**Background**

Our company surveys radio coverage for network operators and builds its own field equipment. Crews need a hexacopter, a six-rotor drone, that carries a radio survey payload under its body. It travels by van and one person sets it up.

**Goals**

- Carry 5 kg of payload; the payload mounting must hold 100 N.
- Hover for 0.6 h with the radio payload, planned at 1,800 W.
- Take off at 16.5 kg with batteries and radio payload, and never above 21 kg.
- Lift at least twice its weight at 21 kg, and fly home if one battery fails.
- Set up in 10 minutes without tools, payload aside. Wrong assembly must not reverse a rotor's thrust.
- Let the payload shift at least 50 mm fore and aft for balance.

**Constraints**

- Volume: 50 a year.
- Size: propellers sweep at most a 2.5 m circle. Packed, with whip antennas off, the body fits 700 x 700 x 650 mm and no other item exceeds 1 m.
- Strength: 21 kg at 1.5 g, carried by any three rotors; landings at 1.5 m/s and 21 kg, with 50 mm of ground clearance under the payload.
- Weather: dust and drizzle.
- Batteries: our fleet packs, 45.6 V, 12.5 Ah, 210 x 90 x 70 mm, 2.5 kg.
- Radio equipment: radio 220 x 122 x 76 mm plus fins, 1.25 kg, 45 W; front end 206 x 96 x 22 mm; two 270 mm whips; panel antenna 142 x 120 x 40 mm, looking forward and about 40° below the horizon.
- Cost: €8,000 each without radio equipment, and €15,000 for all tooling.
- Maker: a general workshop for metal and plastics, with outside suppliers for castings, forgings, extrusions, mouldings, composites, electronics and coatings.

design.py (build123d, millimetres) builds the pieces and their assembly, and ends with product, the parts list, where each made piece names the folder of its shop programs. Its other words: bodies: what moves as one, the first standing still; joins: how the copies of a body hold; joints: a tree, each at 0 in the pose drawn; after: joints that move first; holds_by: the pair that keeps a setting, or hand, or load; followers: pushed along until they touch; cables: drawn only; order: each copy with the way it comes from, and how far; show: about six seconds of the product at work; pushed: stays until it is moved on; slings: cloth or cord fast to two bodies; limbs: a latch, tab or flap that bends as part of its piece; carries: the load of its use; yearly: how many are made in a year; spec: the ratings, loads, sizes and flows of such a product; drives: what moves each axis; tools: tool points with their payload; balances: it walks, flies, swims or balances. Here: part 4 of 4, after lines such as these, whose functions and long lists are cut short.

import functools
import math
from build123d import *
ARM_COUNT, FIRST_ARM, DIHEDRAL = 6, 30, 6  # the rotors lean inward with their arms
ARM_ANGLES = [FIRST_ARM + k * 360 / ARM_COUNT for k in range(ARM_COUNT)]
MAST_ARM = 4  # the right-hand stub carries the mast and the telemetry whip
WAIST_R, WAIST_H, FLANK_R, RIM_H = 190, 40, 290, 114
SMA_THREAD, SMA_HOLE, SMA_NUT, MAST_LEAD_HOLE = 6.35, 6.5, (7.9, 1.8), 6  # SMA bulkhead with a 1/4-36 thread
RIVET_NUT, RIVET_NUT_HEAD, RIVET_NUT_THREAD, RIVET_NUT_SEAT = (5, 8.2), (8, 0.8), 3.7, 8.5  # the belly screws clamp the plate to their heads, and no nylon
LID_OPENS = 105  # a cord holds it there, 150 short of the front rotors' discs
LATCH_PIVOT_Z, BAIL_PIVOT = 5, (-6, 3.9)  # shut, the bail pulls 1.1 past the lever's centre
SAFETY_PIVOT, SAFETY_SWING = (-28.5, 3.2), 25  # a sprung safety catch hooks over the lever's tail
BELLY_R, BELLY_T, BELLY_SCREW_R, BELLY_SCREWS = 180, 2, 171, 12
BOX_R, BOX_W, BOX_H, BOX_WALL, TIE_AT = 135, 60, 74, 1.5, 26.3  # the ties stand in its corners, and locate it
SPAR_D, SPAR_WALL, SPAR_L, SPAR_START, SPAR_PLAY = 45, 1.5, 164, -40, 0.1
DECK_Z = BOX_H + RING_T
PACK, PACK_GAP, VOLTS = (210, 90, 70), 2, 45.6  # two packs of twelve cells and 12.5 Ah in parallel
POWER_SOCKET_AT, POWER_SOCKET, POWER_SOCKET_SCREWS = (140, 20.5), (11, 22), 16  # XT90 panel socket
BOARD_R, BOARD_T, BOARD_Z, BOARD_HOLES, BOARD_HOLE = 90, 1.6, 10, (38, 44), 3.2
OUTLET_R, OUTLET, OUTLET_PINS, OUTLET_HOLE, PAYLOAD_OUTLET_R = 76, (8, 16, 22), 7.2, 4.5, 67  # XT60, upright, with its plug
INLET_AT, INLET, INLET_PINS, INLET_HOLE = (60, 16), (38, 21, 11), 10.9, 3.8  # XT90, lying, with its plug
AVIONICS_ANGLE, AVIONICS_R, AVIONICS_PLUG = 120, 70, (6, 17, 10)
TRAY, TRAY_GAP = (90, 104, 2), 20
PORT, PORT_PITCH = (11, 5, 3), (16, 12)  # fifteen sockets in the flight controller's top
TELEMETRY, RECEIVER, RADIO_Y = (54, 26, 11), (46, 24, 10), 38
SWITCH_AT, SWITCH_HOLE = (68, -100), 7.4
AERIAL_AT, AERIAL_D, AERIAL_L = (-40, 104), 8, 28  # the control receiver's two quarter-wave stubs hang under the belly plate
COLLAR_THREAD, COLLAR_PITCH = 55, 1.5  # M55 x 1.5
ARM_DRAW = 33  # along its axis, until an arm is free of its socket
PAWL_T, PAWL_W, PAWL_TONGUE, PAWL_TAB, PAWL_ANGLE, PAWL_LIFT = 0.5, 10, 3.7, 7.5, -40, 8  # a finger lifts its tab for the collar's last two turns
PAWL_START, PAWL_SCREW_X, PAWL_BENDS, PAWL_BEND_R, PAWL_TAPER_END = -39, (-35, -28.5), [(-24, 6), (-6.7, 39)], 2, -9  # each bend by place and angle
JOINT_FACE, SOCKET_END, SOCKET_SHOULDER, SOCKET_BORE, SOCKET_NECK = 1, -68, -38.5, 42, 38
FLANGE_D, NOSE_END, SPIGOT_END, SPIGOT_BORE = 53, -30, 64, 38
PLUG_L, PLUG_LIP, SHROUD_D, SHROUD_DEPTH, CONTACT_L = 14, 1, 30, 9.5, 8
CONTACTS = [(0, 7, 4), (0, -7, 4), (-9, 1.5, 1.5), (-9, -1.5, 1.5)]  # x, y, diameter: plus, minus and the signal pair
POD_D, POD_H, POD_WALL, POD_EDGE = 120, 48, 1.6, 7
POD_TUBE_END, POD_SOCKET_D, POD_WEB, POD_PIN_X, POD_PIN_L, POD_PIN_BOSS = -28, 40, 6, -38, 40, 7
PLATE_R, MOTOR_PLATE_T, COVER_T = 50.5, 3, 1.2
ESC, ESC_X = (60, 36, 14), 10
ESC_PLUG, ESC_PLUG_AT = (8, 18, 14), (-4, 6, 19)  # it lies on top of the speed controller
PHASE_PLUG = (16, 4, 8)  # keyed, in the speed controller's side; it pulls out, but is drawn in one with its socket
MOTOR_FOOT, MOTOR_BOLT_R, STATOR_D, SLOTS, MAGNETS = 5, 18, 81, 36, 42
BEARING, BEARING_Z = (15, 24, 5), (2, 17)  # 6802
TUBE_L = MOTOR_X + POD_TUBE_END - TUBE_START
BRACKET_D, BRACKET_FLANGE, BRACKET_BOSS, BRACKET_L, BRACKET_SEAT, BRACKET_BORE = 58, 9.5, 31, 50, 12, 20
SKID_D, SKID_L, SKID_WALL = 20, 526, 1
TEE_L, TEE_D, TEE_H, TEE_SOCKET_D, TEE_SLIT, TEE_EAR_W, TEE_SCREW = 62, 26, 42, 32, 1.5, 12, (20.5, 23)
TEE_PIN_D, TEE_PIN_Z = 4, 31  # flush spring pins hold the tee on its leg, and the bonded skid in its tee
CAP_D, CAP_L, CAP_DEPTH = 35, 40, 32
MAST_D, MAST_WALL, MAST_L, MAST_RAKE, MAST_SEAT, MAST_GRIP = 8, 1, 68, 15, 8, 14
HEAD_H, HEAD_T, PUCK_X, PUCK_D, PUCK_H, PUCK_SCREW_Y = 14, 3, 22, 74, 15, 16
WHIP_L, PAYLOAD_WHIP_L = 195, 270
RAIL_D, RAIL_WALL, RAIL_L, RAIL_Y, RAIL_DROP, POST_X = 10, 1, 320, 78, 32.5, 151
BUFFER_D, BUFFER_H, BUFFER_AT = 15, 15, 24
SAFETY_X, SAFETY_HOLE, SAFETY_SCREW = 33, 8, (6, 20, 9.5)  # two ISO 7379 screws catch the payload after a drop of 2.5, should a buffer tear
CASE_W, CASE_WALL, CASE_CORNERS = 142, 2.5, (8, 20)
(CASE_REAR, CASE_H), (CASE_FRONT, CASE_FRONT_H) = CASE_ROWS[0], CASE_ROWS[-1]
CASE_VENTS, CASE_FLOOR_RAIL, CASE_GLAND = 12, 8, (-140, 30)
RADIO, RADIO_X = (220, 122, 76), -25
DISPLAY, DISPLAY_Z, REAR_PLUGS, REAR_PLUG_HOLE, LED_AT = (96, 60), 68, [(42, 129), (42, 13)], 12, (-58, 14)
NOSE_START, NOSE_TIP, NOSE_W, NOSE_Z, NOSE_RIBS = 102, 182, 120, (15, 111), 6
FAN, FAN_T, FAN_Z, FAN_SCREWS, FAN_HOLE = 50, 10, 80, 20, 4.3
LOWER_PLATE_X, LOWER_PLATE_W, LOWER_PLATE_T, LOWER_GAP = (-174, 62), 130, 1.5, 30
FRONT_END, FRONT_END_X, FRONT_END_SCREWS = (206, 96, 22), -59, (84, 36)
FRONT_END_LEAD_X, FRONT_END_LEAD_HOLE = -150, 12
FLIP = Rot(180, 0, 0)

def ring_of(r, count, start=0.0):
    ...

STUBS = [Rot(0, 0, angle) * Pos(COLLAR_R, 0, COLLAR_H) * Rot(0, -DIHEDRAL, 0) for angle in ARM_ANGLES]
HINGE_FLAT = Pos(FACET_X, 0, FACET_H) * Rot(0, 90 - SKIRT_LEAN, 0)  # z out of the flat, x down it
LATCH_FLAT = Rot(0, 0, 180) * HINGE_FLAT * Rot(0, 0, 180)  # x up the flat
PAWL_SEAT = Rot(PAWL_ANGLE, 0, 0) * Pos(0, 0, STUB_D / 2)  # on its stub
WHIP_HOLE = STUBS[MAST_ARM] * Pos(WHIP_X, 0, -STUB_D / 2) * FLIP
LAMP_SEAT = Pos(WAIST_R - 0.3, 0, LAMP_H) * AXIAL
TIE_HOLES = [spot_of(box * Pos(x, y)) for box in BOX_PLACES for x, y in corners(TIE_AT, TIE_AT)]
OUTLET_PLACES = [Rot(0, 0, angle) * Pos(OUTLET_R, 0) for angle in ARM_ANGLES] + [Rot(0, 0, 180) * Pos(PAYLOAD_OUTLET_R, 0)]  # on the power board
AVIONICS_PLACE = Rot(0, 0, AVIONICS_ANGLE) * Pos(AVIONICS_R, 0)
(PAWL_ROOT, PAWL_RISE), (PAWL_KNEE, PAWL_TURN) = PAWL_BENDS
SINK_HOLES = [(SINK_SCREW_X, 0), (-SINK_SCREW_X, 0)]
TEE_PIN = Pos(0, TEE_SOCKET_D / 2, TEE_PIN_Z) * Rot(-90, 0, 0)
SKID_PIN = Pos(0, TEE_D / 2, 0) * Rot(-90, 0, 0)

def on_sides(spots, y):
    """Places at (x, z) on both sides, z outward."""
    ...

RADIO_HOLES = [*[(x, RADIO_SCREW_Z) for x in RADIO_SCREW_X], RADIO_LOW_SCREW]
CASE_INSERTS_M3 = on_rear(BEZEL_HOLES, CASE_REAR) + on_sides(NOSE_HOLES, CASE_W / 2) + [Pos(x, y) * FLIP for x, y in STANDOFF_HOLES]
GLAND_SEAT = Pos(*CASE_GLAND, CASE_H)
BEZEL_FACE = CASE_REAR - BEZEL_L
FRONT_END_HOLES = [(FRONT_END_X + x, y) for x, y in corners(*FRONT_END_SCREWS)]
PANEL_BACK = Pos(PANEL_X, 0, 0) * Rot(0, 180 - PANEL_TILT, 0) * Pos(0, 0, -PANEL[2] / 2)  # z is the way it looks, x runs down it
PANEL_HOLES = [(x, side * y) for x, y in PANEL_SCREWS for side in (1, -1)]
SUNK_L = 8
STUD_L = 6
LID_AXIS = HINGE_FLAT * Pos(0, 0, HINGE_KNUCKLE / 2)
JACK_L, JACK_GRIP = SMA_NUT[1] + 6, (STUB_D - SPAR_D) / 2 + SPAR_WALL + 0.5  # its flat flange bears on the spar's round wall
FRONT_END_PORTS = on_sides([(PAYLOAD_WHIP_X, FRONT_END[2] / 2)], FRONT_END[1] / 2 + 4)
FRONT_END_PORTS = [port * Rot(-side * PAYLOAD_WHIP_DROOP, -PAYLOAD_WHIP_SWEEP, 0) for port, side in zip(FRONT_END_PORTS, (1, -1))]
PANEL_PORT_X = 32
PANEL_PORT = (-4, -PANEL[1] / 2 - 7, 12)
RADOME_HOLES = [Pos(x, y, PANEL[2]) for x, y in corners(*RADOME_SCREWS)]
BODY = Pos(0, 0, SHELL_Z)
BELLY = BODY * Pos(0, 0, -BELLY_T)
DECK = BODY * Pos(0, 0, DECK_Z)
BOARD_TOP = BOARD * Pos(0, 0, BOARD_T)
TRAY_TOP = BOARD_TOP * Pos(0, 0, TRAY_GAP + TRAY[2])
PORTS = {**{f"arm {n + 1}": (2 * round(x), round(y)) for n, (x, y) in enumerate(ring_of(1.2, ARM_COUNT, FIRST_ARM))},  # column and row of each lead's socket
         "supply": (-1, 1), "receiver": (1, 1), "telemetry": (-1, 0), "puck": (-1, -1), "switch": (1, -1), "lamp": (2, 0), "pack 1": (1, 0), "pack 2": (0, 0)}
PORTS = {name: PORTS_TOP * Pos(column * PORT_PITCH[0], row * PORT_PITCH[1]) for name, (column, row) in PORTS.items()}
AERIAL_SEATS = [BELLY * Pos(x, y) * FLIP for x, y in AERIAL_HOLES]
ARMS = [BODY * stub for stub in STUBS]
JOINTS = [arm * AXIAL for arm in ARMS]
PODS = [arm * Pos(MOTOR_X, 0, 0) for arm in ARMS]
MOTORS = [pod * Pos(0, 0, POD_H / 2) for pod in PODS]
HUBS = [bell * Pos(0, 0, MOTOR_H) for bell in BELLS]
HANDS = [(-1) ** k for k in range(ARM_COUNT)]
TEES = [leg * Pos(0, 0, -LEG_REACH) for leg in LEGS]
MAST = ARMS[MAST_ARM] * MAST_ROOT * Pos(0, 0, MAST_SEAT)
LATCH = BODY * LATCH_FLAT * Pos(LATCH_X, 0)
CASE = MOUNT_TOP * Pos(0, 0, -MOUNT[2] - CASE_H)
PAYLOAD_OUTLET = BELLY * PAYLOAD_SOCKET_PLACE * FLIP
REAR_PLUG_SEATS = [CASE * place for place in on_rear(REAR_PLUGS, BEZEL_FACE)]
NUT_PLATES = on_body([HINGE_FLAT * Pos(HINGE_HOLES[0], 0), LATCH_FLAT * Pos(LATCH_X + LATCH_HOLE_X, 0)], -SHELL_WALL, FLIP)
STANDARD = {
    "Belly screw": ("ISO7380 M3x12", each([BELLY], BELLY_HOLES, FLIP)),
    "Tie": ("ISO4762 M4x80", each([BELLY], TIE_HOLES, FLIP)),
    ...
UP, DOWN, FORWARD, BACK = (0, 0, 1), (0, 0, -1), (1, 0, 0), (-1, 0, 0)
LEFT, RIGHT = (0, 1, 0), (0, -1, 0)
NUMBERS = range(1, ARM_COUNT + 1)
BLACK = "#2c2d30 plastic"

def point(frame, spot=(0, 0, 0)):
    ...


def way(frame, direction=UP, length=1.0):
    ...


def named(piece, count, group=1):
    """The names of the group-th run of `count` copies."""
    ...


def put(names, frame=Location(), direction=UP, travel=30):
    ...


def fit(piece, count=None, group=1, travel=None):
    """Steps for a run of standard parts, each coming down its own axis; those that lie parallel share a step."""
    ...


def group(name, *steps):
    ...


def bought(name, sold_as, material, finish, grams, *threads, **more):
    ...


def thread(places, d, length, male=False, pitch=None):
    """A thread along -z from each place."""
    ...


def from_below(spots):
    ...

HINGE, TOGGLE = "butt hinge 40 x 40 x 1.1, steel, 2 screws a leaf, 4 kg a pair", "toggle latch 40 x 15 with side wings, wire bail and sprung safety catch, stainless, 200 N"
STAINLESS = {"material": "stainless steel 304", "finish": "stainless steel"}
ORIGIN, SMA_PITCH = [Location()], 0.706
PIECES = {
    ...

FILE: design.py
    **bought("Satellite puck", "satellite receiver with compass, 74 across, 5 V 0.5 W", "ABS", "#b9b9b4 plastic", 48, thread(from_below([(0, PUCK_SCREW_Y), (0, -PUCK_SCREW_Y)]), 3, 7)),
    **bought("Antenna jack", "SMA bulkhead jack, long", "brass", "gold", 3, thread([Pos(0, 0, JACK_L)], SMA_THREAD, JACK_L + JACK_GRIP, True, SMA_PITCH)),
    **bought("Aerial jack", "SMA bulkhead jack, short", "brass", "gold", 2.5, thread([Pos(0, 0, JACK_L)], SMA_THREAD, JACK_L + BELLY_T, True, SMA_PITCH)),
    **bought("Control aerial", f"stub antenna 2.4 GHz, {AERIAL_L} long, SMA", "ABS", "#77787a plastic", 3, thread([FLIP], SMA_THREAD, 7, False, SMA_PITCH)),
    **bought("Jack nut", "thin panel nut 1/4-36, hexagon 7.9, 1.8 thick, brass", "brass", "gold", 0.4, thread([FLIP], SMA_THREAD, SMA_NUT[1], False, SMA_PITCH)),
    **bought("Telemetry whip", "whip antenna 900 MHz, 195 long, SMA", "ABS", "#77787a plastic", 18, thread([FLIP], SMA_THREAD, 7, False, SMA_PITCH)),
    **bought("Payload whip", f"wideband whip antenna, {PAYLOAD_WHIP_L} long, SMA", "ABS", "#77787a plastic", 24, thread([FLIP], SMA_THREAD, 7, False, SMA_PITCH)),
    **bought("Hinge fixed leaf", HINGE, "zinc steel", "zinc steel", 9.7),
    **bought("Hinge moving leaf", HINGE, "zinc steel", "zinc steel", 7.6),
    **bought("Hinge screw", "countersunk screw ISO 7046, M3 x 8, stainless", "stainless steel 304", "stainless steel", 0.5, thread([Pos(0, 0, -1.5)], 3, SUNK_L - 1.5, True)),
    **bought("Latch base", TOGGLE, "stainless steel 304", "stainless steel", 3.7),
    **bought("Latch lever", TOGGLE, "stainless steel 304", "stainless steel", 2.5),
    **bought("Latch bail", TOGGLE, "stainless steel 304", "stainless steel", 1.1),
    **bought("Safety catch", TOGGLE, "stainless steel 304", "stainless steel", 1.8),
    **bought("Catch plate", "catch plate with side wings for that toggle latch, stainless", "stainless steel 304", "stainless steel", 1.1),
    **bought("Rivet nut", "blind rivet nut M3, flat head, sheet 0.5-2, steel", "zinc steel", "zinc steel", 0.9, thread([Pos(0, 0, RIVET_NUT_THREAD - RIVET_NUT[1])], 3, RIVET_NUT_THREAD)),
    **bought("Board standoff", "aluminium pillar M3, 10 long, hexagon 5.5, tapped through", "aluminium", "red anodised", 0.6, thread([Pos(0, 0, BOARD_Z)], 3, BOARD_Z)),
    **bought("Tray standoff", "aluminium pillar M3, 20 long, hexagon 5.5, with stud", "aluminium", "red anodised", 1.4, thread(ORIGIN, 3, STUD_L, True), thread([Pos(0, 0, TRAY_GAP)], 3, STUD_L)),
    **bought("Lower standoff", "brass pillar M3, 30 long, hexagon 5.5, with stud", "brass", "brass", 6.6, thread(ORIGIN, 3, STUD_L, True), thread([Pos(0, 0, LOWER_GAP)], 3, STUD_L)),
    **bought("Buffer", "rubber buffer mount 15 x 15 M4, stud 10 mm and tapped hole", "steel and rubber", "#d9d9d4 plastic", 7.6, thread(ORIGIN, 4, 10, True), thread([Pos(0, 0, BUFFER_H)], 4, 4)),
    **bought("Tee pin", f"slotted spring pin ISO 8752 {TEE_PIN_D} x {TEE_SOCKET_D}, stainless", "stainless steel 301", "stainless steel", 2),
    **bought("Skid pin", f"slotted spring pin ISO 8752 {TEE_PIN_D} x {TEE_D}, stainless", "stainless steel 301", "stainless steel", 1.6),
    **bought("Safety screw", "shoulder screw 6 x 20, M5, ISO 7379, 12.9", "alloy steel 12.9", "blackened steel", 8.2, thread([Pos(0, 0, -2.4)], 5, SAFETY_SCREW[2] - 2.4, True)),
    **bought("Radio module", "software-defined radio with computer and converter, 18 to 60 V 45 W, finned case", "aluminium", "aluminium", 1250, thread(on_sides(RADIO_HOLES, RADIO[1] / 2), 3, 8)),
    **bought("Front end", "radio front end with filters and amplifiers, 12 V 8 W, SMA ports", "aluminium", "grey anodised", 330, thread(from_below(FRONT_END_HOLES), 3, 7),
             thread([port * Pos(0, 0, 6) for port in FRONT_END_PORTS], SMA_THREAD, 6, True, SMA_PITCH)),
    **bought("Display", "display with keypad 96 x 60, 5 V 1 W", "PC", "#17181c plastic", 45),
    **bought("Power light", "blue LED 5 mm with resistor, 5 V", "PC", "#2040ff plastic", 0.3),
    **bought("Rear plug", "circular connector M12, panel socket with its plug", "brass", "#b8cbe6 plastic", 16, thread(ORIGIN, 12, 6, True, 1.5)),
    **bought("Gland", "cable gland M12 x 1.5 for cables of 3 to 6.5", "PA6", BLACK, 4, thread(ORIGIN, 12, 8, True, 1.5)),
    **bought("Panel nut", "thin panel nut M12x1.5, hexagon 15, 2.8 thick, brass", "brass", "chrome", 2, thread([FLIP], 12, 2.8, False, 1.5)),
    **bought("Fan", "axial fan 50 x 50 x 10, 12 V 1.2 W, 18 m3/h", "PBT", BLACK, 23.5),  # its rotor is drawn in one with its frame
    **bought("Panel antenna", "panel antenna 700 to 2700 MHz, 142 x 120 x 40", "ASA", "#8d8c86 plastic", 240, thread(from_below(PANEL_HOLES), 4, 8), thread(RADOME_HOLES, 3, 8)),
    **{name: {"bought": size, **(STAINLESS if size.startswith("ISO") else {})} for name, (size, _) in STANDARD.items()},
    "Arm seal": {"bought": STANDARD["Arm seal"][0], "material": "silicone rubber, 70 Shore A", "finish": "black rubber"},
}

def rotor(n):
    return [f"Motor bell-{n}", f"{'Anticlockwise' if n % 2 else 'Clockwise'} propeller-{(n + 1) // 2}", f"Propeller clamp-{n}", *named("Propeller screw", 4, n), f"Propeller pin-{n}"]


def socket_of(n):
    return f"{'Arm' if n % 2 else 'Clockwise arm'} socket-{(n + 1) // 2}"


def detachable_arm(n):
    single = ("Arm spigot", "Arm seal", "Key pin", "Coding pin", "Arm plug", "Arm tube", "Tube screw", "Motor pod", "Pod pin", "Motor plate", "Motor base", "Motor stator", "Pod cover", "Heat sink",
              "Speed controller", "Controller plug")
    counts = {**dict.fromkeys(single, 1), "Motor bearing": len(BEARING_Z), "Sink screw": len(SINK_HOLES), **dict.fromkeys(("Motor screw", "Pod pillar", "Plate screw", "Pod screw"), 4)}
    return [name for piece, count in counts.items() for name in named(piece, count, n)]


def arm_joints(n):
    arm, collar, lifted = f"arm {n}", f"collar {n}", {f"pawl {n}": PAWL_LIFT}
    undone = 360 * ARM_DRAW / COLLAR_PITCH  # the collar is free after five turns and then slides up the tube; the slide counts as turns here
    axis = {"at": point(JOINTS[n - 1]), "axis": way(JOINTS[n - 1]), "comes_out": True}
    return [{"name": arm, "type": "slide", "on": "frame", "moves": arm, **axis, "range": [0, ARM_DRAW], "after": {**lifted, collar: undone}, "holds_by": [f"Arm collar-{n}", socket_of(n)]},
            {"name": collar, "type": "screw", "on": "frame", "moves": collar, **axis, "pitch": COLLAR_PITCH, "range": [0, undone], "after": lifted, "holds_by": [f"Collar pawl-{n}", f"Arm collar-{n}"]},
            {"name": f"rotor {n}", "type": "hinge", "on": arm, "moves": f"rotor {n}", "at": point(MOTORS[n - 1]), "axis": way(MOTORS[n - 1])}]


def pawl_limb(n):
    root, seat = PAWL_SCREW_X[1] + 3, ARMS[n - 1] * PAWL_SEAT
    return {"name": f"pawl {n}", "of": f"Collar pawl-{n}", "box": [[root, -PAWL_W, -1], [PAWL_KNEE + PAWL_TAB, PAWL_W, 2 * PAWL_TAB]], "at": point(seat, (root, 0, PAWL_T / 2)),
            "axis": way(seat, RIGHT), "range": [0, PAWL_LIFT]}


def root_steps(n):
    arm = ARMS[n - 1]
    return [group(f"root {n}", put(socket_of(n)), put(f"Spar-{n}", arm, BACK, 35)), put(f"@root {n}", arm, FORWARD, SPAR_L - SPAR_START + 10)]


def arm_steps(n):
    arm, pod = ARMS[n - 1], PODS[n - 1]
    return [
        group(f"cover {n}", put(f"Pod cover-{n}"), put(f"Speed controller-{n}", pod), put(f"Heat sink-{n}", pod, DOWN), *fit("Sink screw", 2, n), put(f"Controller plug-{n}", pod, FORWARD, 10)),
        group(f"arm {n}", put(f"Arm spigot-{n}"), put(f"Arm seal-{n}", arm, BACK, 35), *fit("Key pin", 1, n), *fit("Coding pin", 1, n), put(f"Arm plug-{n}", arm, BACK),
              put(f"Arm tube-{n}", arm, FORWARD, 70), put(f"Arm collar-{n}", arm, FORWARD, TUBE_L + 20), *fit("Tube screw", 1, n), put(f"Motor pod-{n}", arm, FORWARD, 45), *fit("Pod pin", 1, n),
              put(named("Pod pillar", 4, n), pod, DOWN, POD_H), put(f"Motor plate-{n}", pod), *fit("Plate screw", 4, n),
              put([f"Motor base-{n}", f"Motor stator-{n}", f"Motor bell-{n}", *named("Motor bearing", 2, n)], pod), *fit("Motor screw", 4, n, POD_H + 8), *fit("Propeller pin", 1, n),
              put(f"@cover {n}", pod, DOWN), *fit("Pod screw", 4, n)),
        put(f"@arm {n}", arm, FORWARD, 45),
        put(f"Collar pawl-{n}", arm * PAWL_SEAT, UP, 10), *fit("Pawl screw", 2, n),
    ]


def rail_steps(n):
    """The rail lines up its posts' eyes before their screws are driven."""
    front, rear = (1, 2) if n == 1 else (4, 3)
    return [group(f"rail {n}", put(f"Payload rail-{n}"), *[put(f"{piece}-{k}", direction=end, travel=RAIL_L / 2) for piece in ("Rail clamp", "Rail post") for k, end in ((front, FORWARD), (rear, BACK))]),
            put(f"@rail {n}", direction=DOWN)]


def leg_steps(n):
    tee = TEES[n - 1]
    return [
        group(f"leg {n}", put(f"Skid tee-{n}"), put(f"Leg-{n}", tee, UP, 40), put(f"Tee pin-{n}", tee * TEE_PIN, UP, TEE_SOCKET_D + 4), *fit("Tee washer", 4, n), *fit("Tee screw", 2, n), *fit("Tee nut", 2, n),
              put(f"Skid-{n}", tee, FORWARD, SKID_L), put(f"Skid pin-{n}", tee * SKID_PIN, UP, TEE_D + 4), put(f"Skid cap-{2 * n - 1}", tee, FORWARD, CAP_L), put(f"Skid cap-{2 * n}", tee, BACK, CAP_L)),
        put(f"@leg {n}", tee, DOWN, BRACKET_L), *fit("Bolt washer", 2, n), *fit("Leg bolt", 1, n), *fit("Leg nut", 1, n),
    ]


def moves(names, *path):
    return {"put": [names] if isinstance(names, str) else names, "path": [list(move) for move in path]}


BOARD_PLUGS = named("Board outlet", len(OUTLET_PLACES)) + named("Board inlet", 2) + ["Avionics plug-1"]
ORDER = [
    put("Shell-1"),
    *[moves(f"Nut plate-{n + 1}", way(place, UP, 60), (0, 0, 60)) for n, place in enumerate(NUT_PLATES)],
    put("Status lamp-1", direction=FORWARD), put(named("Rivet nut", BELLY_SCREWS), direction=DOWN),
    group("board", put("Power board-1"), put(BOARD_PLUGS)),
    group("ring", put("Top ring-1"), *fit("Tie nut"), *fit("Deck nut"), put(named("Battery socket", 2), direction=DOWN), *fit("Socket screw")),
    # The core is built and wired on the bench, open on all sides, and then goes into the shell from below
    group("core", put("Belly plate-1"), put(named("Board standoff", 4)), *fit("Stack screw"), put("Safety switch-1"), put("Switch nut-1", direction=DOWN), put("Payload socket-1", direction=DOWN),
          *fit("Outlet screw"), *fit("Outlet nut"), put(named("Aerial jack", 2)), put(["Jack nut-2", "Jack nut-3"], direction=DOWN),
          put("@board"), put(named("Tray standoff", 4)), put("Avionics tray-1"), *fit("Tray screw"), put(named("Damper pad", 4)),
          put(["Flight controller-1", "Telemetry radio-1", "Control receiver-1"]), put(named("Signal plug", len(PORTS))),
          put(named("Leg doubler", 2)), put(named("Spar box", ARM_COUNT), travel=BOX_H), put("@ring"), *fit("Tie"), put(named("Upright", ARM_COUNT), travel=DECK_Z + 10),
          *rail_steps(1), *rail_steps(2), *fit("Post screw", travel=DECK_Z + 15), *fit("Rail set screw"), put(named("Leg bracket", 2), direction=DOWN), *fit("Leg screw", travel=BRACKET_L + 15)),
    put("@core", direction=DOWN, travel=RIM_H + 10), *fit("Belly screw"),
    *[step for n in NUMBERS for step in root_steps(n)], *fit("Stub screw"),
    moves("Antenna jack-1", way(WHIP_HOLE, DOWN, 23), way(STUBS[MAST_ARM], FORWARD, 70)), put("Jack nut-1", WHIP_HOLE),
    *[put(f"Arm receptacle-{n}", arm, FORWARD, 45) for n, arm in zip(NUMBERS, ARMS)],
    *leg_steps(1), *leg_steps(2),
    put("Mast foot-1", ARMS[MAST_ARM]), *fit("Mast screw"),
    *[step for n in NUMBERS for step in arm_steps(n)],
    put("Mast-1", MAST), group("puck", put("Mast head-1"), *fit("Head insert"), put("Satellite puck-1"), *fit("Puck screw")), put("@puck", MAST), *fit("Head screw"),
    put("Telemetry whip-1", WHIP_HOLE), put(named("Control aerial", 2), direction=DOWN),
    group("deck", put("Battery deck-1"), put(named("Grip pad", 2)), put(named("Battery", 2)), {"put": named("Battery strap", 2), "in_place": "threaded"}),
    put("@deck", travel=60), *fit("Deck screw", travel=50), put(named("Battery plug", 2), travel=60),
    put("Lid gasket-1", travel=40),
    group("lid", put("Lid-1"), put(["Hinge fixed leaf-1", "Hinge moving leaf-1"], HINGE_FLAT), put(named("Hinge screw", 2), HINGE_FLAT), put("Catch plate-1", LATCH_FLAT), *fit("Catch screw"),
          *fit("Lid washer"), *fit("Lid nut"), put("Lid ring-1", direction=DOWN)),
    put("@lid", travel=60), put(named("Hinge screw", 2, 2), HINGE_FLAT), {"put": ["Lid stay-1"], "in_place": "tied"},
    moves(["Latch base-1", "Latch lever-1", "Latch bail-1", "Safety catch-1"], way(LATCH_FLAT, UP, 0.4), way(LATCH_FLAT, FORWARD, 1.4), way(LATCH_FLAT, UP, 20)), *fit("Latch screw"),
    group("bezel", put("Payload bezel-1"), put(["Display-1", "Power light-1"], direction=FORWARD), put(named("Rear plug", 2), direction=BACK), put(named("Panel nut", 2), direction=FORWARD)),
    group("nose", put("Payload nose-1"), *fit("Large insert", 2, 3), put("Fan-1", direction=BACK, travel=90), *fit("Fan screw"), *fit("Fan washer", travel=80), *fit("Fan nut", travel=80),
          put("Panel bracket-1", direction=FORWARD), *fit("Bracket screw"), put("Panel antenna-1", PANEL_BACK), *fit("Panel screw"), *fit("Radome screw")),
    group("payload", put("Payload case-1"), *fit("Case insert"), *fit("Large insert", 4), put("Gland-1"), moves("Panel nut-3", (0, 0, -20), (-60, 0, 0)),
          put("Radio module-1", direction=BACK, travel=270), *fit("Radio screw"), put("@bezel", direction=BACK), *fit("Bezel screw"), put("@nose", direction=FORWARD), *fit("Nose screw"),
          put(named("Lower standoff", 6), direction=DOWN), put("Front end-1", direction=DOWN), put("Lower plate-1", direction=DOWN), *fit("Lower plate screw"),
          put("Mounting plate-1"), *fit("Mount screw"), put(named("Buffer", 4)), put("Hanger spool-1"), *fit("Buffer screw"), put(named("Safety screw", 2)),
          put("Carrier plate-1"), *fit("Spool screw")),
    put("@payload", direction=DOWN, travel=420), *fit("Clamp screw"),  # these four screws and the plug are all that a change of payload takes
    put("Payload plug-1", direction=DOWN, travel=10),
    *[put(f"Payload whip-{n + 1}", port) for n, port in enumerate(FRONT_END_PORTS)],
    *[step for n, hub in zip(NUMBERS, HUBS) for step in (put(rotor(n)[1], hub), put(rotor(n)[2], hub), *fit("Propeller screw", 4, n))],
]

JOINS = [
    *[[name, "Shell-1", "glue"] for name in named("Upright", 6) + named("Nut plate", 2) + [socket_of(n) for n in NUMBERS] + ["Lid gasket-1", "Status lamp-1", "Mast foot-1"]],
    *[[name, "Shell-1", "crimp"] for name in named("Rivet nut", BELLY_SCREWS)],
    *[[name, other, "glue"] for name in named("Upright", 6) for other in ("Belly plate-1", "Top ring-1")],
    *[[name, "Belly plate-1", "glue"] for name in named("Leg doubler", 2)],  # so that it stays when its leg's bracket is off
    *[[name, "Top ring-1", "press"] for name in named("Tie nut", len(TIE_HOLES)) + named("Deck nut", 4)],  # the sheet is clinched into the nut's groove
    *[[f"{piece}-{n}", socket_of(n), "glue"] for n in NUMBERS for piece in ("Spar", "Arm receptacle")],
    *[[f"{a}-{n}", f"{b}-{n}", "glue"] for n in NUMBERS for a, b in (("Spar", "Spar box"), ("Arm plug", "Arm spigot"), ("Key pin", "Arm spigot"), ("Coding pin", "Arm spigot"),
                                                                      ("Arm spigot", "Arm tube"), ("Motor pod", "Arm tube"), ("Pod pin", "Motor pod"), ("Propeller pin", "Motor bell"))],
    *[[name, f"Motor pod-{n}", "glue"] for n in NUMBERS for name in named("Pod pillar", 4, n)],
    *[[name, "Battery deck-1", "glue"] for name in named("Grip pad", 2)],
    ["Lid stay-1", "Battery deck-1", "tie"], ["Lid stay-1", "Lid ring-1", "tie"],
    *[[strap, pack, "tie"] for strap in named("Battery strap", 2) for pack in named("Battery", 2)],  # hook and loop, drawn tight by hand
    *[[f"{plug} plug-{n}", f"{plug} socket-{n}", "press"] for plug, n in (("Battery", 1), ("Battery", 2), ("Payload", 1))],  # they hold by sprung contacts and pull out by hand
    *[[f"Controller plug-{n}", f"Speed controller-{n}", "press"] for n in NUMBERS],  # the same
    *[[name, "Flight controller-1", "press"] for name in named("Signal plug", len(PORTS))],  # the same
    *[[pad, other, "glue"] for pad in named("Damper pad", 4) for other in ("Avionics tray-1", "Flight controller-1")],
    *[[name, "Power board-1", "solder"] for name in BOARD_PLUGS],
    ["Telemetry radio-1", "Avionics tray-1", "glue"], ["Control receiver-1", "Avionics tray-1", "glue"],  # double-sided tape
    ["Lid ring-1", "Lid-1", "glue"], ["Mast-1", "Mast foot-1", "glue"], ["Mast-1", "Mast head-1", "glue"],
    *[[f"{a}-{n}", f"{b}-{n}", how] for n in (1, 2) for a, b, how in (("Skid tee", "Leg", "clamp"), ("Tee pin", "Leg", "press"), ("Skid tee", "Skid", "glue"), ("Skid pin", "Skid", "press"))],
    *[[f"Skid cap-{n}", f"Skid-{(n + 1) // 2}", "press"] for n in range(1, 5)],
    *[[f"Rail clamp-{n}", f"Payload rail-{(n + 1) // 2}", "clamp"] for n in range(1, 5)],
    *[[name, "Payload case-1", "press"] for name in named("Case insert", len(CASE_INSERTS_M3)) + named("Large insert", 4)],  # knurled, and melted in with heat
    *[[name, "Payload nose-1", "press"] for name in named("Large insert", 2, 3)],  # the same
    ["Head insert-1", "Mast head-1", "press"],  # the same
    ["Display-1", "Payload bezel-1", "glue"], ["Power light-1", "Payload bezel-1", "glue"],
]

# Electrics
#   45.6 V: two smart packs in parallel, joined on the power board; 8 AWG leads and an XT90 for each. Hover takes 40 A at 2,400 rpm,
#     and all six motors at peak torque 157 A, which is 79 A a pack and lifts 468 N. Each pack reports its cells and temperature to
#     the flight controller through its plug's signal contacts, and its own switch blocks back-feed. If one drops out, the other
#     flies on, held to 90 A and 325 N.
#     Six arm outlets, 26 A peak and fused at 30 A each: 14 AWG through the arm plug and the controller plug to a 60 A speed
#     controller, then three phase leads to its motor, in one keyed plug that is wired for the hand of the bell's pin.
#     Payload outlet, fused at 5 A: through the belly socket and the gland to the radio module, which makes 12 V and 5 V for
#     its front end, fan, display and light.
#   5 V, 2 x 3 A: two step-down converters on the power board, each with its own fuse, and the current and voltage signals, to the
#     flight controller's two supply inputs; from its current-limited ports to the satellite puck, telemetry radio, control
#     receiver and status lamp.
#   Each speed controller has a twisted signal pair from the flight controller. The motors have no brake and no encoder.
#   Aerials: a coaxial lead from the telemetry radio to the whip, and two from the control receiver to the stubs under the belly.
#   Stop: the safety switch and the radio's stop command cut all six signals, and the controllers stop without one;
#     pulling both battery plugs isolates everything.
RED, BLUE, WHITE, DULL = "red rubber", "blue rubber", "white rubber", "black rubber"


def cable(d, finish, *runs, body="frame"):
    """Each run is a frame, followed by (spot, direction) pairs in it."""
    return {"d": d, "finish": finish, "through": [[body, point(frame, spot), way(frame, direction)] for frame, *stations in runs for spot, direction in stations]}


def from_port(name, heading):
    """A lead's run out of its plug in the flight controller, and over toward `heading` (degrees) under the deck."""
    return [PORTS[name] * Rot(0, 0, heading), ((0, 0, PORT[2]), UP), ((LEAD_BEND, 0, PORT[2] + LEAD_BEND), FORWARD)]


def service_loop(y, z):
    """From the tube's end round the pod to the controller's plug, so that the cover comes down 70 with its leads on."""
    x, plug_z, r = ESC_PLUG_AT[0] + ESC_PLUG[2], COVER_T + ESC_PLUG_AT[2] - POD_H / 2, y - LOOP_Y
    return [((x, LOOP_Y - r, z), FORWARD), ((x + r, LOOP_Y, (z + plug_z) / 2), (0, 1, -0.15)), ((x, y, plug_z), BACK)]


def arm_cables(n):
    angle, arm, pod, body = ARM_ANGLES[n - 1], ARMS[n - 1], PODS[n - 1], f"arm {n}"
    outlet, esc, plug = BOARD_Z + BOARD_T + OUTLET[2], COVER_T + ESC[2] - POD_H / 2, NOSE_END + PLUG_L
    cables = []
    for (_, y, _), pole, finish in zip(CONTACTS, (-5, 0), (RED, DULL)):
        pin = math.copysign(OUTLET_PINS / 2, y)
        cables += [cable(3.5, finish, [BODY * Rot(0, 0, angle), ((OUTLET_R, pin, outlet), UP), ((OUTLET_R + 13, pin * 1.3, outlet + 13), FORWARD)],
                         [arm, ((-160, y, 0), FORWARD), ((SOCKET_SHOULDER, y, 0), FORWARD)]),
                   cable(3.5, finish, [arm, ((plug, y, 0), FORWARD), ((SPIGOT_END, y, 0), FORWARD)],
                         [pod, ((-60, y, 4), FORWARD), ((POD_TUBE_END + 2, y, 4), FORWARD), *service_loop(ESC_PLUG_AT[1] + pole, 4)], body=body)]
    high = -CONTACTS[2][0]
    cables += [cable(2.5, WHITE, from_port(body, angle), [arm, ((SPAR_MOUTH, 0, high + 4), FORWARD), ((-90, 4, high), FORWARD), ((SOCKET_SHOULDER, 0, high), FORWARD)]),
               cable(2.5, WHITE, [arm, ((plug, 0, high), FORWARD), ((SPIGOT_END, 0, high), FORWARD)],
                     [pod, ((-60, -5, high), FORWARD), ((POD_TUBE_END + 2, -5, high), FORWARD), *service_loop(ESC_PLUG_AT[1] + 4, high)], body=body)]
    for k in (-1, 0, 1):  # the phase leads lie in a loop, so that the cover comes down far enough to unplug them
        (x, y), side, low = ring_of(STATOR_D / 2 - 7, 1, k * 360 / SLOTS)[0], ESC_X + 14 - 4 * k, esc - ESC[2] / 2
        cables.append(cable(3, BLUE, [pod, ((side, ESC[1] / 2 + PHASE_PLUG[1], low), LEFT), ((side, ESC[1] / 2 + 18, low + 11), UP), ((side + 2, ESC[1] / 2 + 4, low + 22), RIGHT), ((x, y, POD_H / 2 - 4), UP),
                                      ((x, y, POD_H / 2 + 8), UP)], body=body))
    return cables


def battery_cables(n, side):
    x, y = POWER_SOCKET_AT[0], side * POWER_SOCKET_AT[1]
    cables = [cable(d, finish, [DECK, ((PACK[0] / 2, y + pin, 52), FORWARD), ((x, y + pin, 21), DOWN)]) for d, pin, finish in ((6, -INLET_PINS / 2, RED), (6, INLET_PINS / 2, DULL), (2, 0, WHITE))]
    for pin, finish in ((-INLET_PINS / 2, RED), (INLET_PINS / 2, DULL)):
        inlet = side * INLET_AT[1] + pin
        cables.append(cable(6, finish, [DECK, ((x, y + pin, -12), DOWN)], [BOARD_TOP, ((108, inlet, INLET[2] / 2 + 3), (-1, 0, -0.35)), ((INLET_AT[0] + INLET[0] - 5, inlet, INLET[2] / 2), BACK)]))
    return [*cables, cable(2, WHITE, from_port(f"pack {n}", side * 20), [DECK, ((x - 50, y / 2, -15), (1, 0, -0.2)), ((x - 9, y, -21), FORWARD), ((x, y, -12), UP)])]


def aerial_cable(seat, *stations):
    return cable(2, DULL, [seat, ((0, 0, -BELLY_T - 8), DOWN)], [TRAY_TOP, *stations])


LEAD_BEND, LOOP_Y, SPAR_MOUTH, RADIO_REAR = 11, -12, SPAR_START - SPAR_L, RADIO_X - RADIO[0] / 2
PANEL_SOCKET = (PANEL_BACK * Pos(*PANEL_PORT)).position
CABLES = [
    *[lead for n in NUMBERS for lead in arm_cables(n)],
    *battery_cables(1, 1), *battery_cables(2, -1),
    # flight controller: supply, radios, satellite puck, lamp and safety switch
    cable(3, WHITE, from_port("supply", 110), [BOARD_TOP * AVIONICS_PLACE, ((0, 0, 30), DOWN), ((0, 0, AVIONICS_PLUG[2]), DOWN)]),
    cable(2, DULL, from_port("telemetry", -65), [TRAY_TOP, ((-8, -RADIO_Y, TELEMETRY[2]), DOWN)]),
    cable(2, DULL, from_port("receiver", 90), [TRAY_TOP, ((PORT_PITCH[0], RADIO_Y + 3, RECEIVER[2]), DOWN)]),
    cable(3.5, DULL, from_port("puck", -90), [ARMS[MAST_ARM], ((SPAR_MOUTH, -12, 10), FORWARD), ((-84, -6, 9), FORWARD)],
          [MAST, ((0, 0, -MAST_SEAT - 7), UP), ((0, 0, MAST_L + HEAD_H / math.cos(math.radians(MAST_RAKE))), UP)]),
    cable(3, DULL, from_port("lamp", 0), [BODY * LAMP_SEAT, ((0, 0, -45), UP), ((0, 0, -12), UP)]),
    cable(2.5, DULL, from_port("switch", -60), [BELLY, ((*SWITCH_AT, 14), DOWN)]),
    # aerial leads
    cable(2.5, DULL, [BODY * WHIP_HOLE, ((0, 0, -JACK_GRIP - 8), DOWN)], [ARMS[MAST_ARM], ((-58, 0, -4), BACK), ((-110, 4, -6), BACK), ((SPAR_MOUTH, 14, 1), BACK)],
          [TRAY_TOP, ((16, -RADIO_Y - TELEMETRY[1] / 2, TELEMETRY[2] / 2), LEFT)]),
    aerial_cable(AERIAL_SEATS[0], ((-25, 76, 5), (0.5, -1, 0)), ((-16, RADIO_Y + RECEIVER[1] / 2, 5), RIGHT)),
    aerial_cable(AERIAL_SEATS[1], ((-50, -70, 8), (-0.2, 1, 0)), ((-52, 16, 8), LEFT), ((-35, RADIO_Y - 5, 5), FORWARD), ((-RECEIVER[0] / 2, RADIO_Y - 5, 5), FORWARD)),
    # payload supply
    *[cable(2.5, finish, [BOARD_TOP * OUTLET_PLACES[-1], ((0, pin, OUTLET[2]), UP), ((14, pin, OUTLET[2] + 11), FORWARD)], [PAYLOAD_OUTLET, ((0, -pin, -8), UP)])
      for pin, finish in ((OUTLET_PINS / 2, RED), (-OUTLET_PINS / 2, DULL))],
    # its loop lets the payload slide
    cable(5, DULL, [PAYLOAD_OUTLET, ((0, 0, 26), UP)], [BELLY, ((-112, -20, -46), RIGHT), ((-130, -38, -48), BACK), ((-148, -20, -50), LEFT), ((-142, 6, -52), LEFT)], [CASE * GLAND_SEAT, ((0, 0, 24), DOWN), ((0, 0, -10), DOWN)], [CASE, ((RADIO_REAR - 20, CASE_GLAND[1], 70), DOWN), ((RADIO_REAR, CASE_GLAND[1], 50), FORWARD)]),
    # inside the payload: display, light, rear sockets, fan, front end
    cable(3, WHITE, [CASE, ((BEZEL_FACE + CASE_WALL + 5, 0, DISPLAY_Z), FORWARD), ((RADIO_REAR, 0, DISPLAY_Z), FORWARD)]),
    cable(2, RED, [CASE, ((BEZEL_FACE + CASE_WALL + 5, *LED_AT), FORWARD), ((RADIO_REAR, LED_AT[0] + 8, LED_AT[1] + 6), FORWARD)]),
    *[cable(3, DULL, [CASE, ((BEZEL_FACE + 6, y, z), FORWARD), ((RADIO_REAR, y, min(z, RADIO[2])), FORWARD)]) for y, z in REAR_PLUGS],
    cable(2, RED, [CASE, ((NOSE_TIP - CASE_WALL - FAN_T, 0, FAN_Z), BACK), ((RADIO_X + RADIO[0] / 2, 0, FAN_Z - 10), BACK)]),
    cable(4, DULL, [CASE, ((FRONT_END_LEAD_X, 0, FRONT_END[2] - LOWER_GAP), UP), ((FRONT_END_LEAD_X, 0, 8), UP), ((RADIO_REAR, 0, 23), FORWARD)]),
    # outside the payload: the loop round its rear face, and the coaxial lead to the panel
    cable(7, "#c9c4b8 rubber", [REAR_PLUG_SEATS[0], ((0, 0, 32), UP)], [CASE, ((BEZEL_FACE - 50, *REAR_PLUGS[0]), BACK), ((BEZEL_FACE - 73, REAR_PLUGS[0][0], 104), (0.1, 0, -1)),
                                                                            ((BEZEL_FACE - 62, REAR_PLUGS[0][0], 36), (0.15, 0, -1))], [REAR_PLUG_SEATS[1], ((0, 0, 32), DOWN)]),
    cable(6, WHITE, [CASE, ((PANEL_PORT_X, -FRONT_END[1] / 2 - 9, 15 - LOWER_GAP), RIGHT), ((PANEL_PORT_X + 22, -79, -19), FORWARD), ((136, -74, -10), (1, 0, 0.25)), ((181, -72, 8), (1, 0, 0.65)),
                     ((213, -70, 35), (1, 0, 0.8)), ((241, -68, 48), FORWARD), ((PANEL_SOCKET.X, PANEL_SOCKET.Y - 1, 26), DOWN), ((PANEL_SOCKET.X, PANEL_SOCKET.Y - 1, PANEL_SOCKET.Z + 5.5), DOWN)]),
]

product = {
    "name": "Industrial hexacopter with radio payload",
    "yearly": 50,
    "pieces": PIECES,
    "bodies": {
        "frame": ["Shell-1"],
        **{f"arm {n}": detachable_arm(n) for n in NUMBERS},
        **{f"collar {n}": [f"Arm collar-{n}"] for n in NUMBERS},
        **{f"rotor {n}": rotor(n) for n in NUMBERS},
        "lid": ["Lid-1", "Lid ring-1", "Hinge moving leaf-1", "Catch plate-1", *named("Hinge screw", 2), *named("Catch screw", 2), *named("Lid washer", 4), *named("Lid nut", 4)],
        "latch lever": ["Latch lever-1"],
        "latch bail": ["Latch bail-1"],
        "safety catch": ["Safety catch-1"],
    },
    "joins": JOINS,
    "joints": [
        *[joint for n in NUMBERS for joint in arm_joints(n)],
        {"name": "safety", "type": "hinge", "on": "frame", "moves": "safety catch", "at": point(LATCH, (SAFETY_PIVOT[0], 0, SAFETY_PIVOT[1])), "axis": way(LATCH, RIGHT), "range": [0, SAFETY_SWING],
         "holds_by": ["Safety catch-1", "Latch base-1"]},
        {"name": "latch", "type": "hinge", "on": "frame", "moves": "latch lever", "at": point(LATCH, (0, 0, LATCH_PIVOT_Z)), "axis": way(LATCH, LEFT), "range": [0, 130],
         "after": {"safety": SAFETY_SWING}, "holds_by": ["Latch bail-1", "Catch plate-1"]},
        {"name": "bail", "type": "hinge", "on": "latch lever", "moves": "latch bail", "at": point(LATCH, (BAIL_PIVOT[0], 0, BAIL_PIVOT[1])), "axis": way(LATCH, RIGHT), "range": [0, 150]},
        {"name": "lid", "type": "hinge", "on": "frame", "moves": "lid", "at": point(BODY * LID_AXIS), "axis": way(HINGE_FLAT, LEFT), "range": [0, LID_OPENS],
         "after": {"safety": SAFETY_SWING, "latch": 130, "bail": 150}, "holds_by": "hand"},  # shut, the latch holds it; open, it leans on its stay
    ],
    "limbs": [pawl_limb(n) for n in NUMBERS],
    "slings": [["Lid stay-1", "frame", "lid"]],
    "followers": [{"joint": "bail", "between": ["Latch bail-1", "Catch plate-1"], "pushed": True}],  # the hook pushes the bail aside, and a finger lays it back
    "cables": CABLES,
    "drives": [{"joint": f"rotor {n}", "by": [f"Motor stator-{n}", f"Motor bell-{n}"], "rated": 1.5, "peak": 2.5, "speed": 22800, "brake": False} for n in NUMBERS],  # 3,800 rpm and 78 N at peak torque
    "tools": [{"on": "Mounting plate-1", "at": point(CASE, (0, 0, CASE_H / 2)), "payload_kg": 5}],
    "carries": [{"on": ["Mounting plate-1"], "newtons": 100}],
    "balances": True,
    "order": ORDER,
    "show": [
        {"move": {f"rotor {n}": 360 * hand for n, hand in zip(NUMBERS, HANDS)}, "seconds": 1.5},  # arming
        {"move": {f"rotor {n}": 2520 * hand for n, hand in zip(NUMBERS, HANDS)}, "seconds": 2.5, "steady": True},  # hover
        {"move": {f"rotor {n}": 4320 * hand + 360 for n, hand in zip(NUMBERS, HANDS)}, "seconds": 2, "steady": True},  # yaw: one group runs faster than the other
    ],
    "spec": {
        "grams": 16500,
        "volts": VOLTS, "watts": 1800, "run_hours": 0.6,  # in hover
        "loads": [{"on": "Motor plate-2", "newtons": 103, "way": way(MOTORS[1]), "at": point(MOTORS[1])}],  # on any arm: 21 kg at 1.5 g on three arms
    },
}
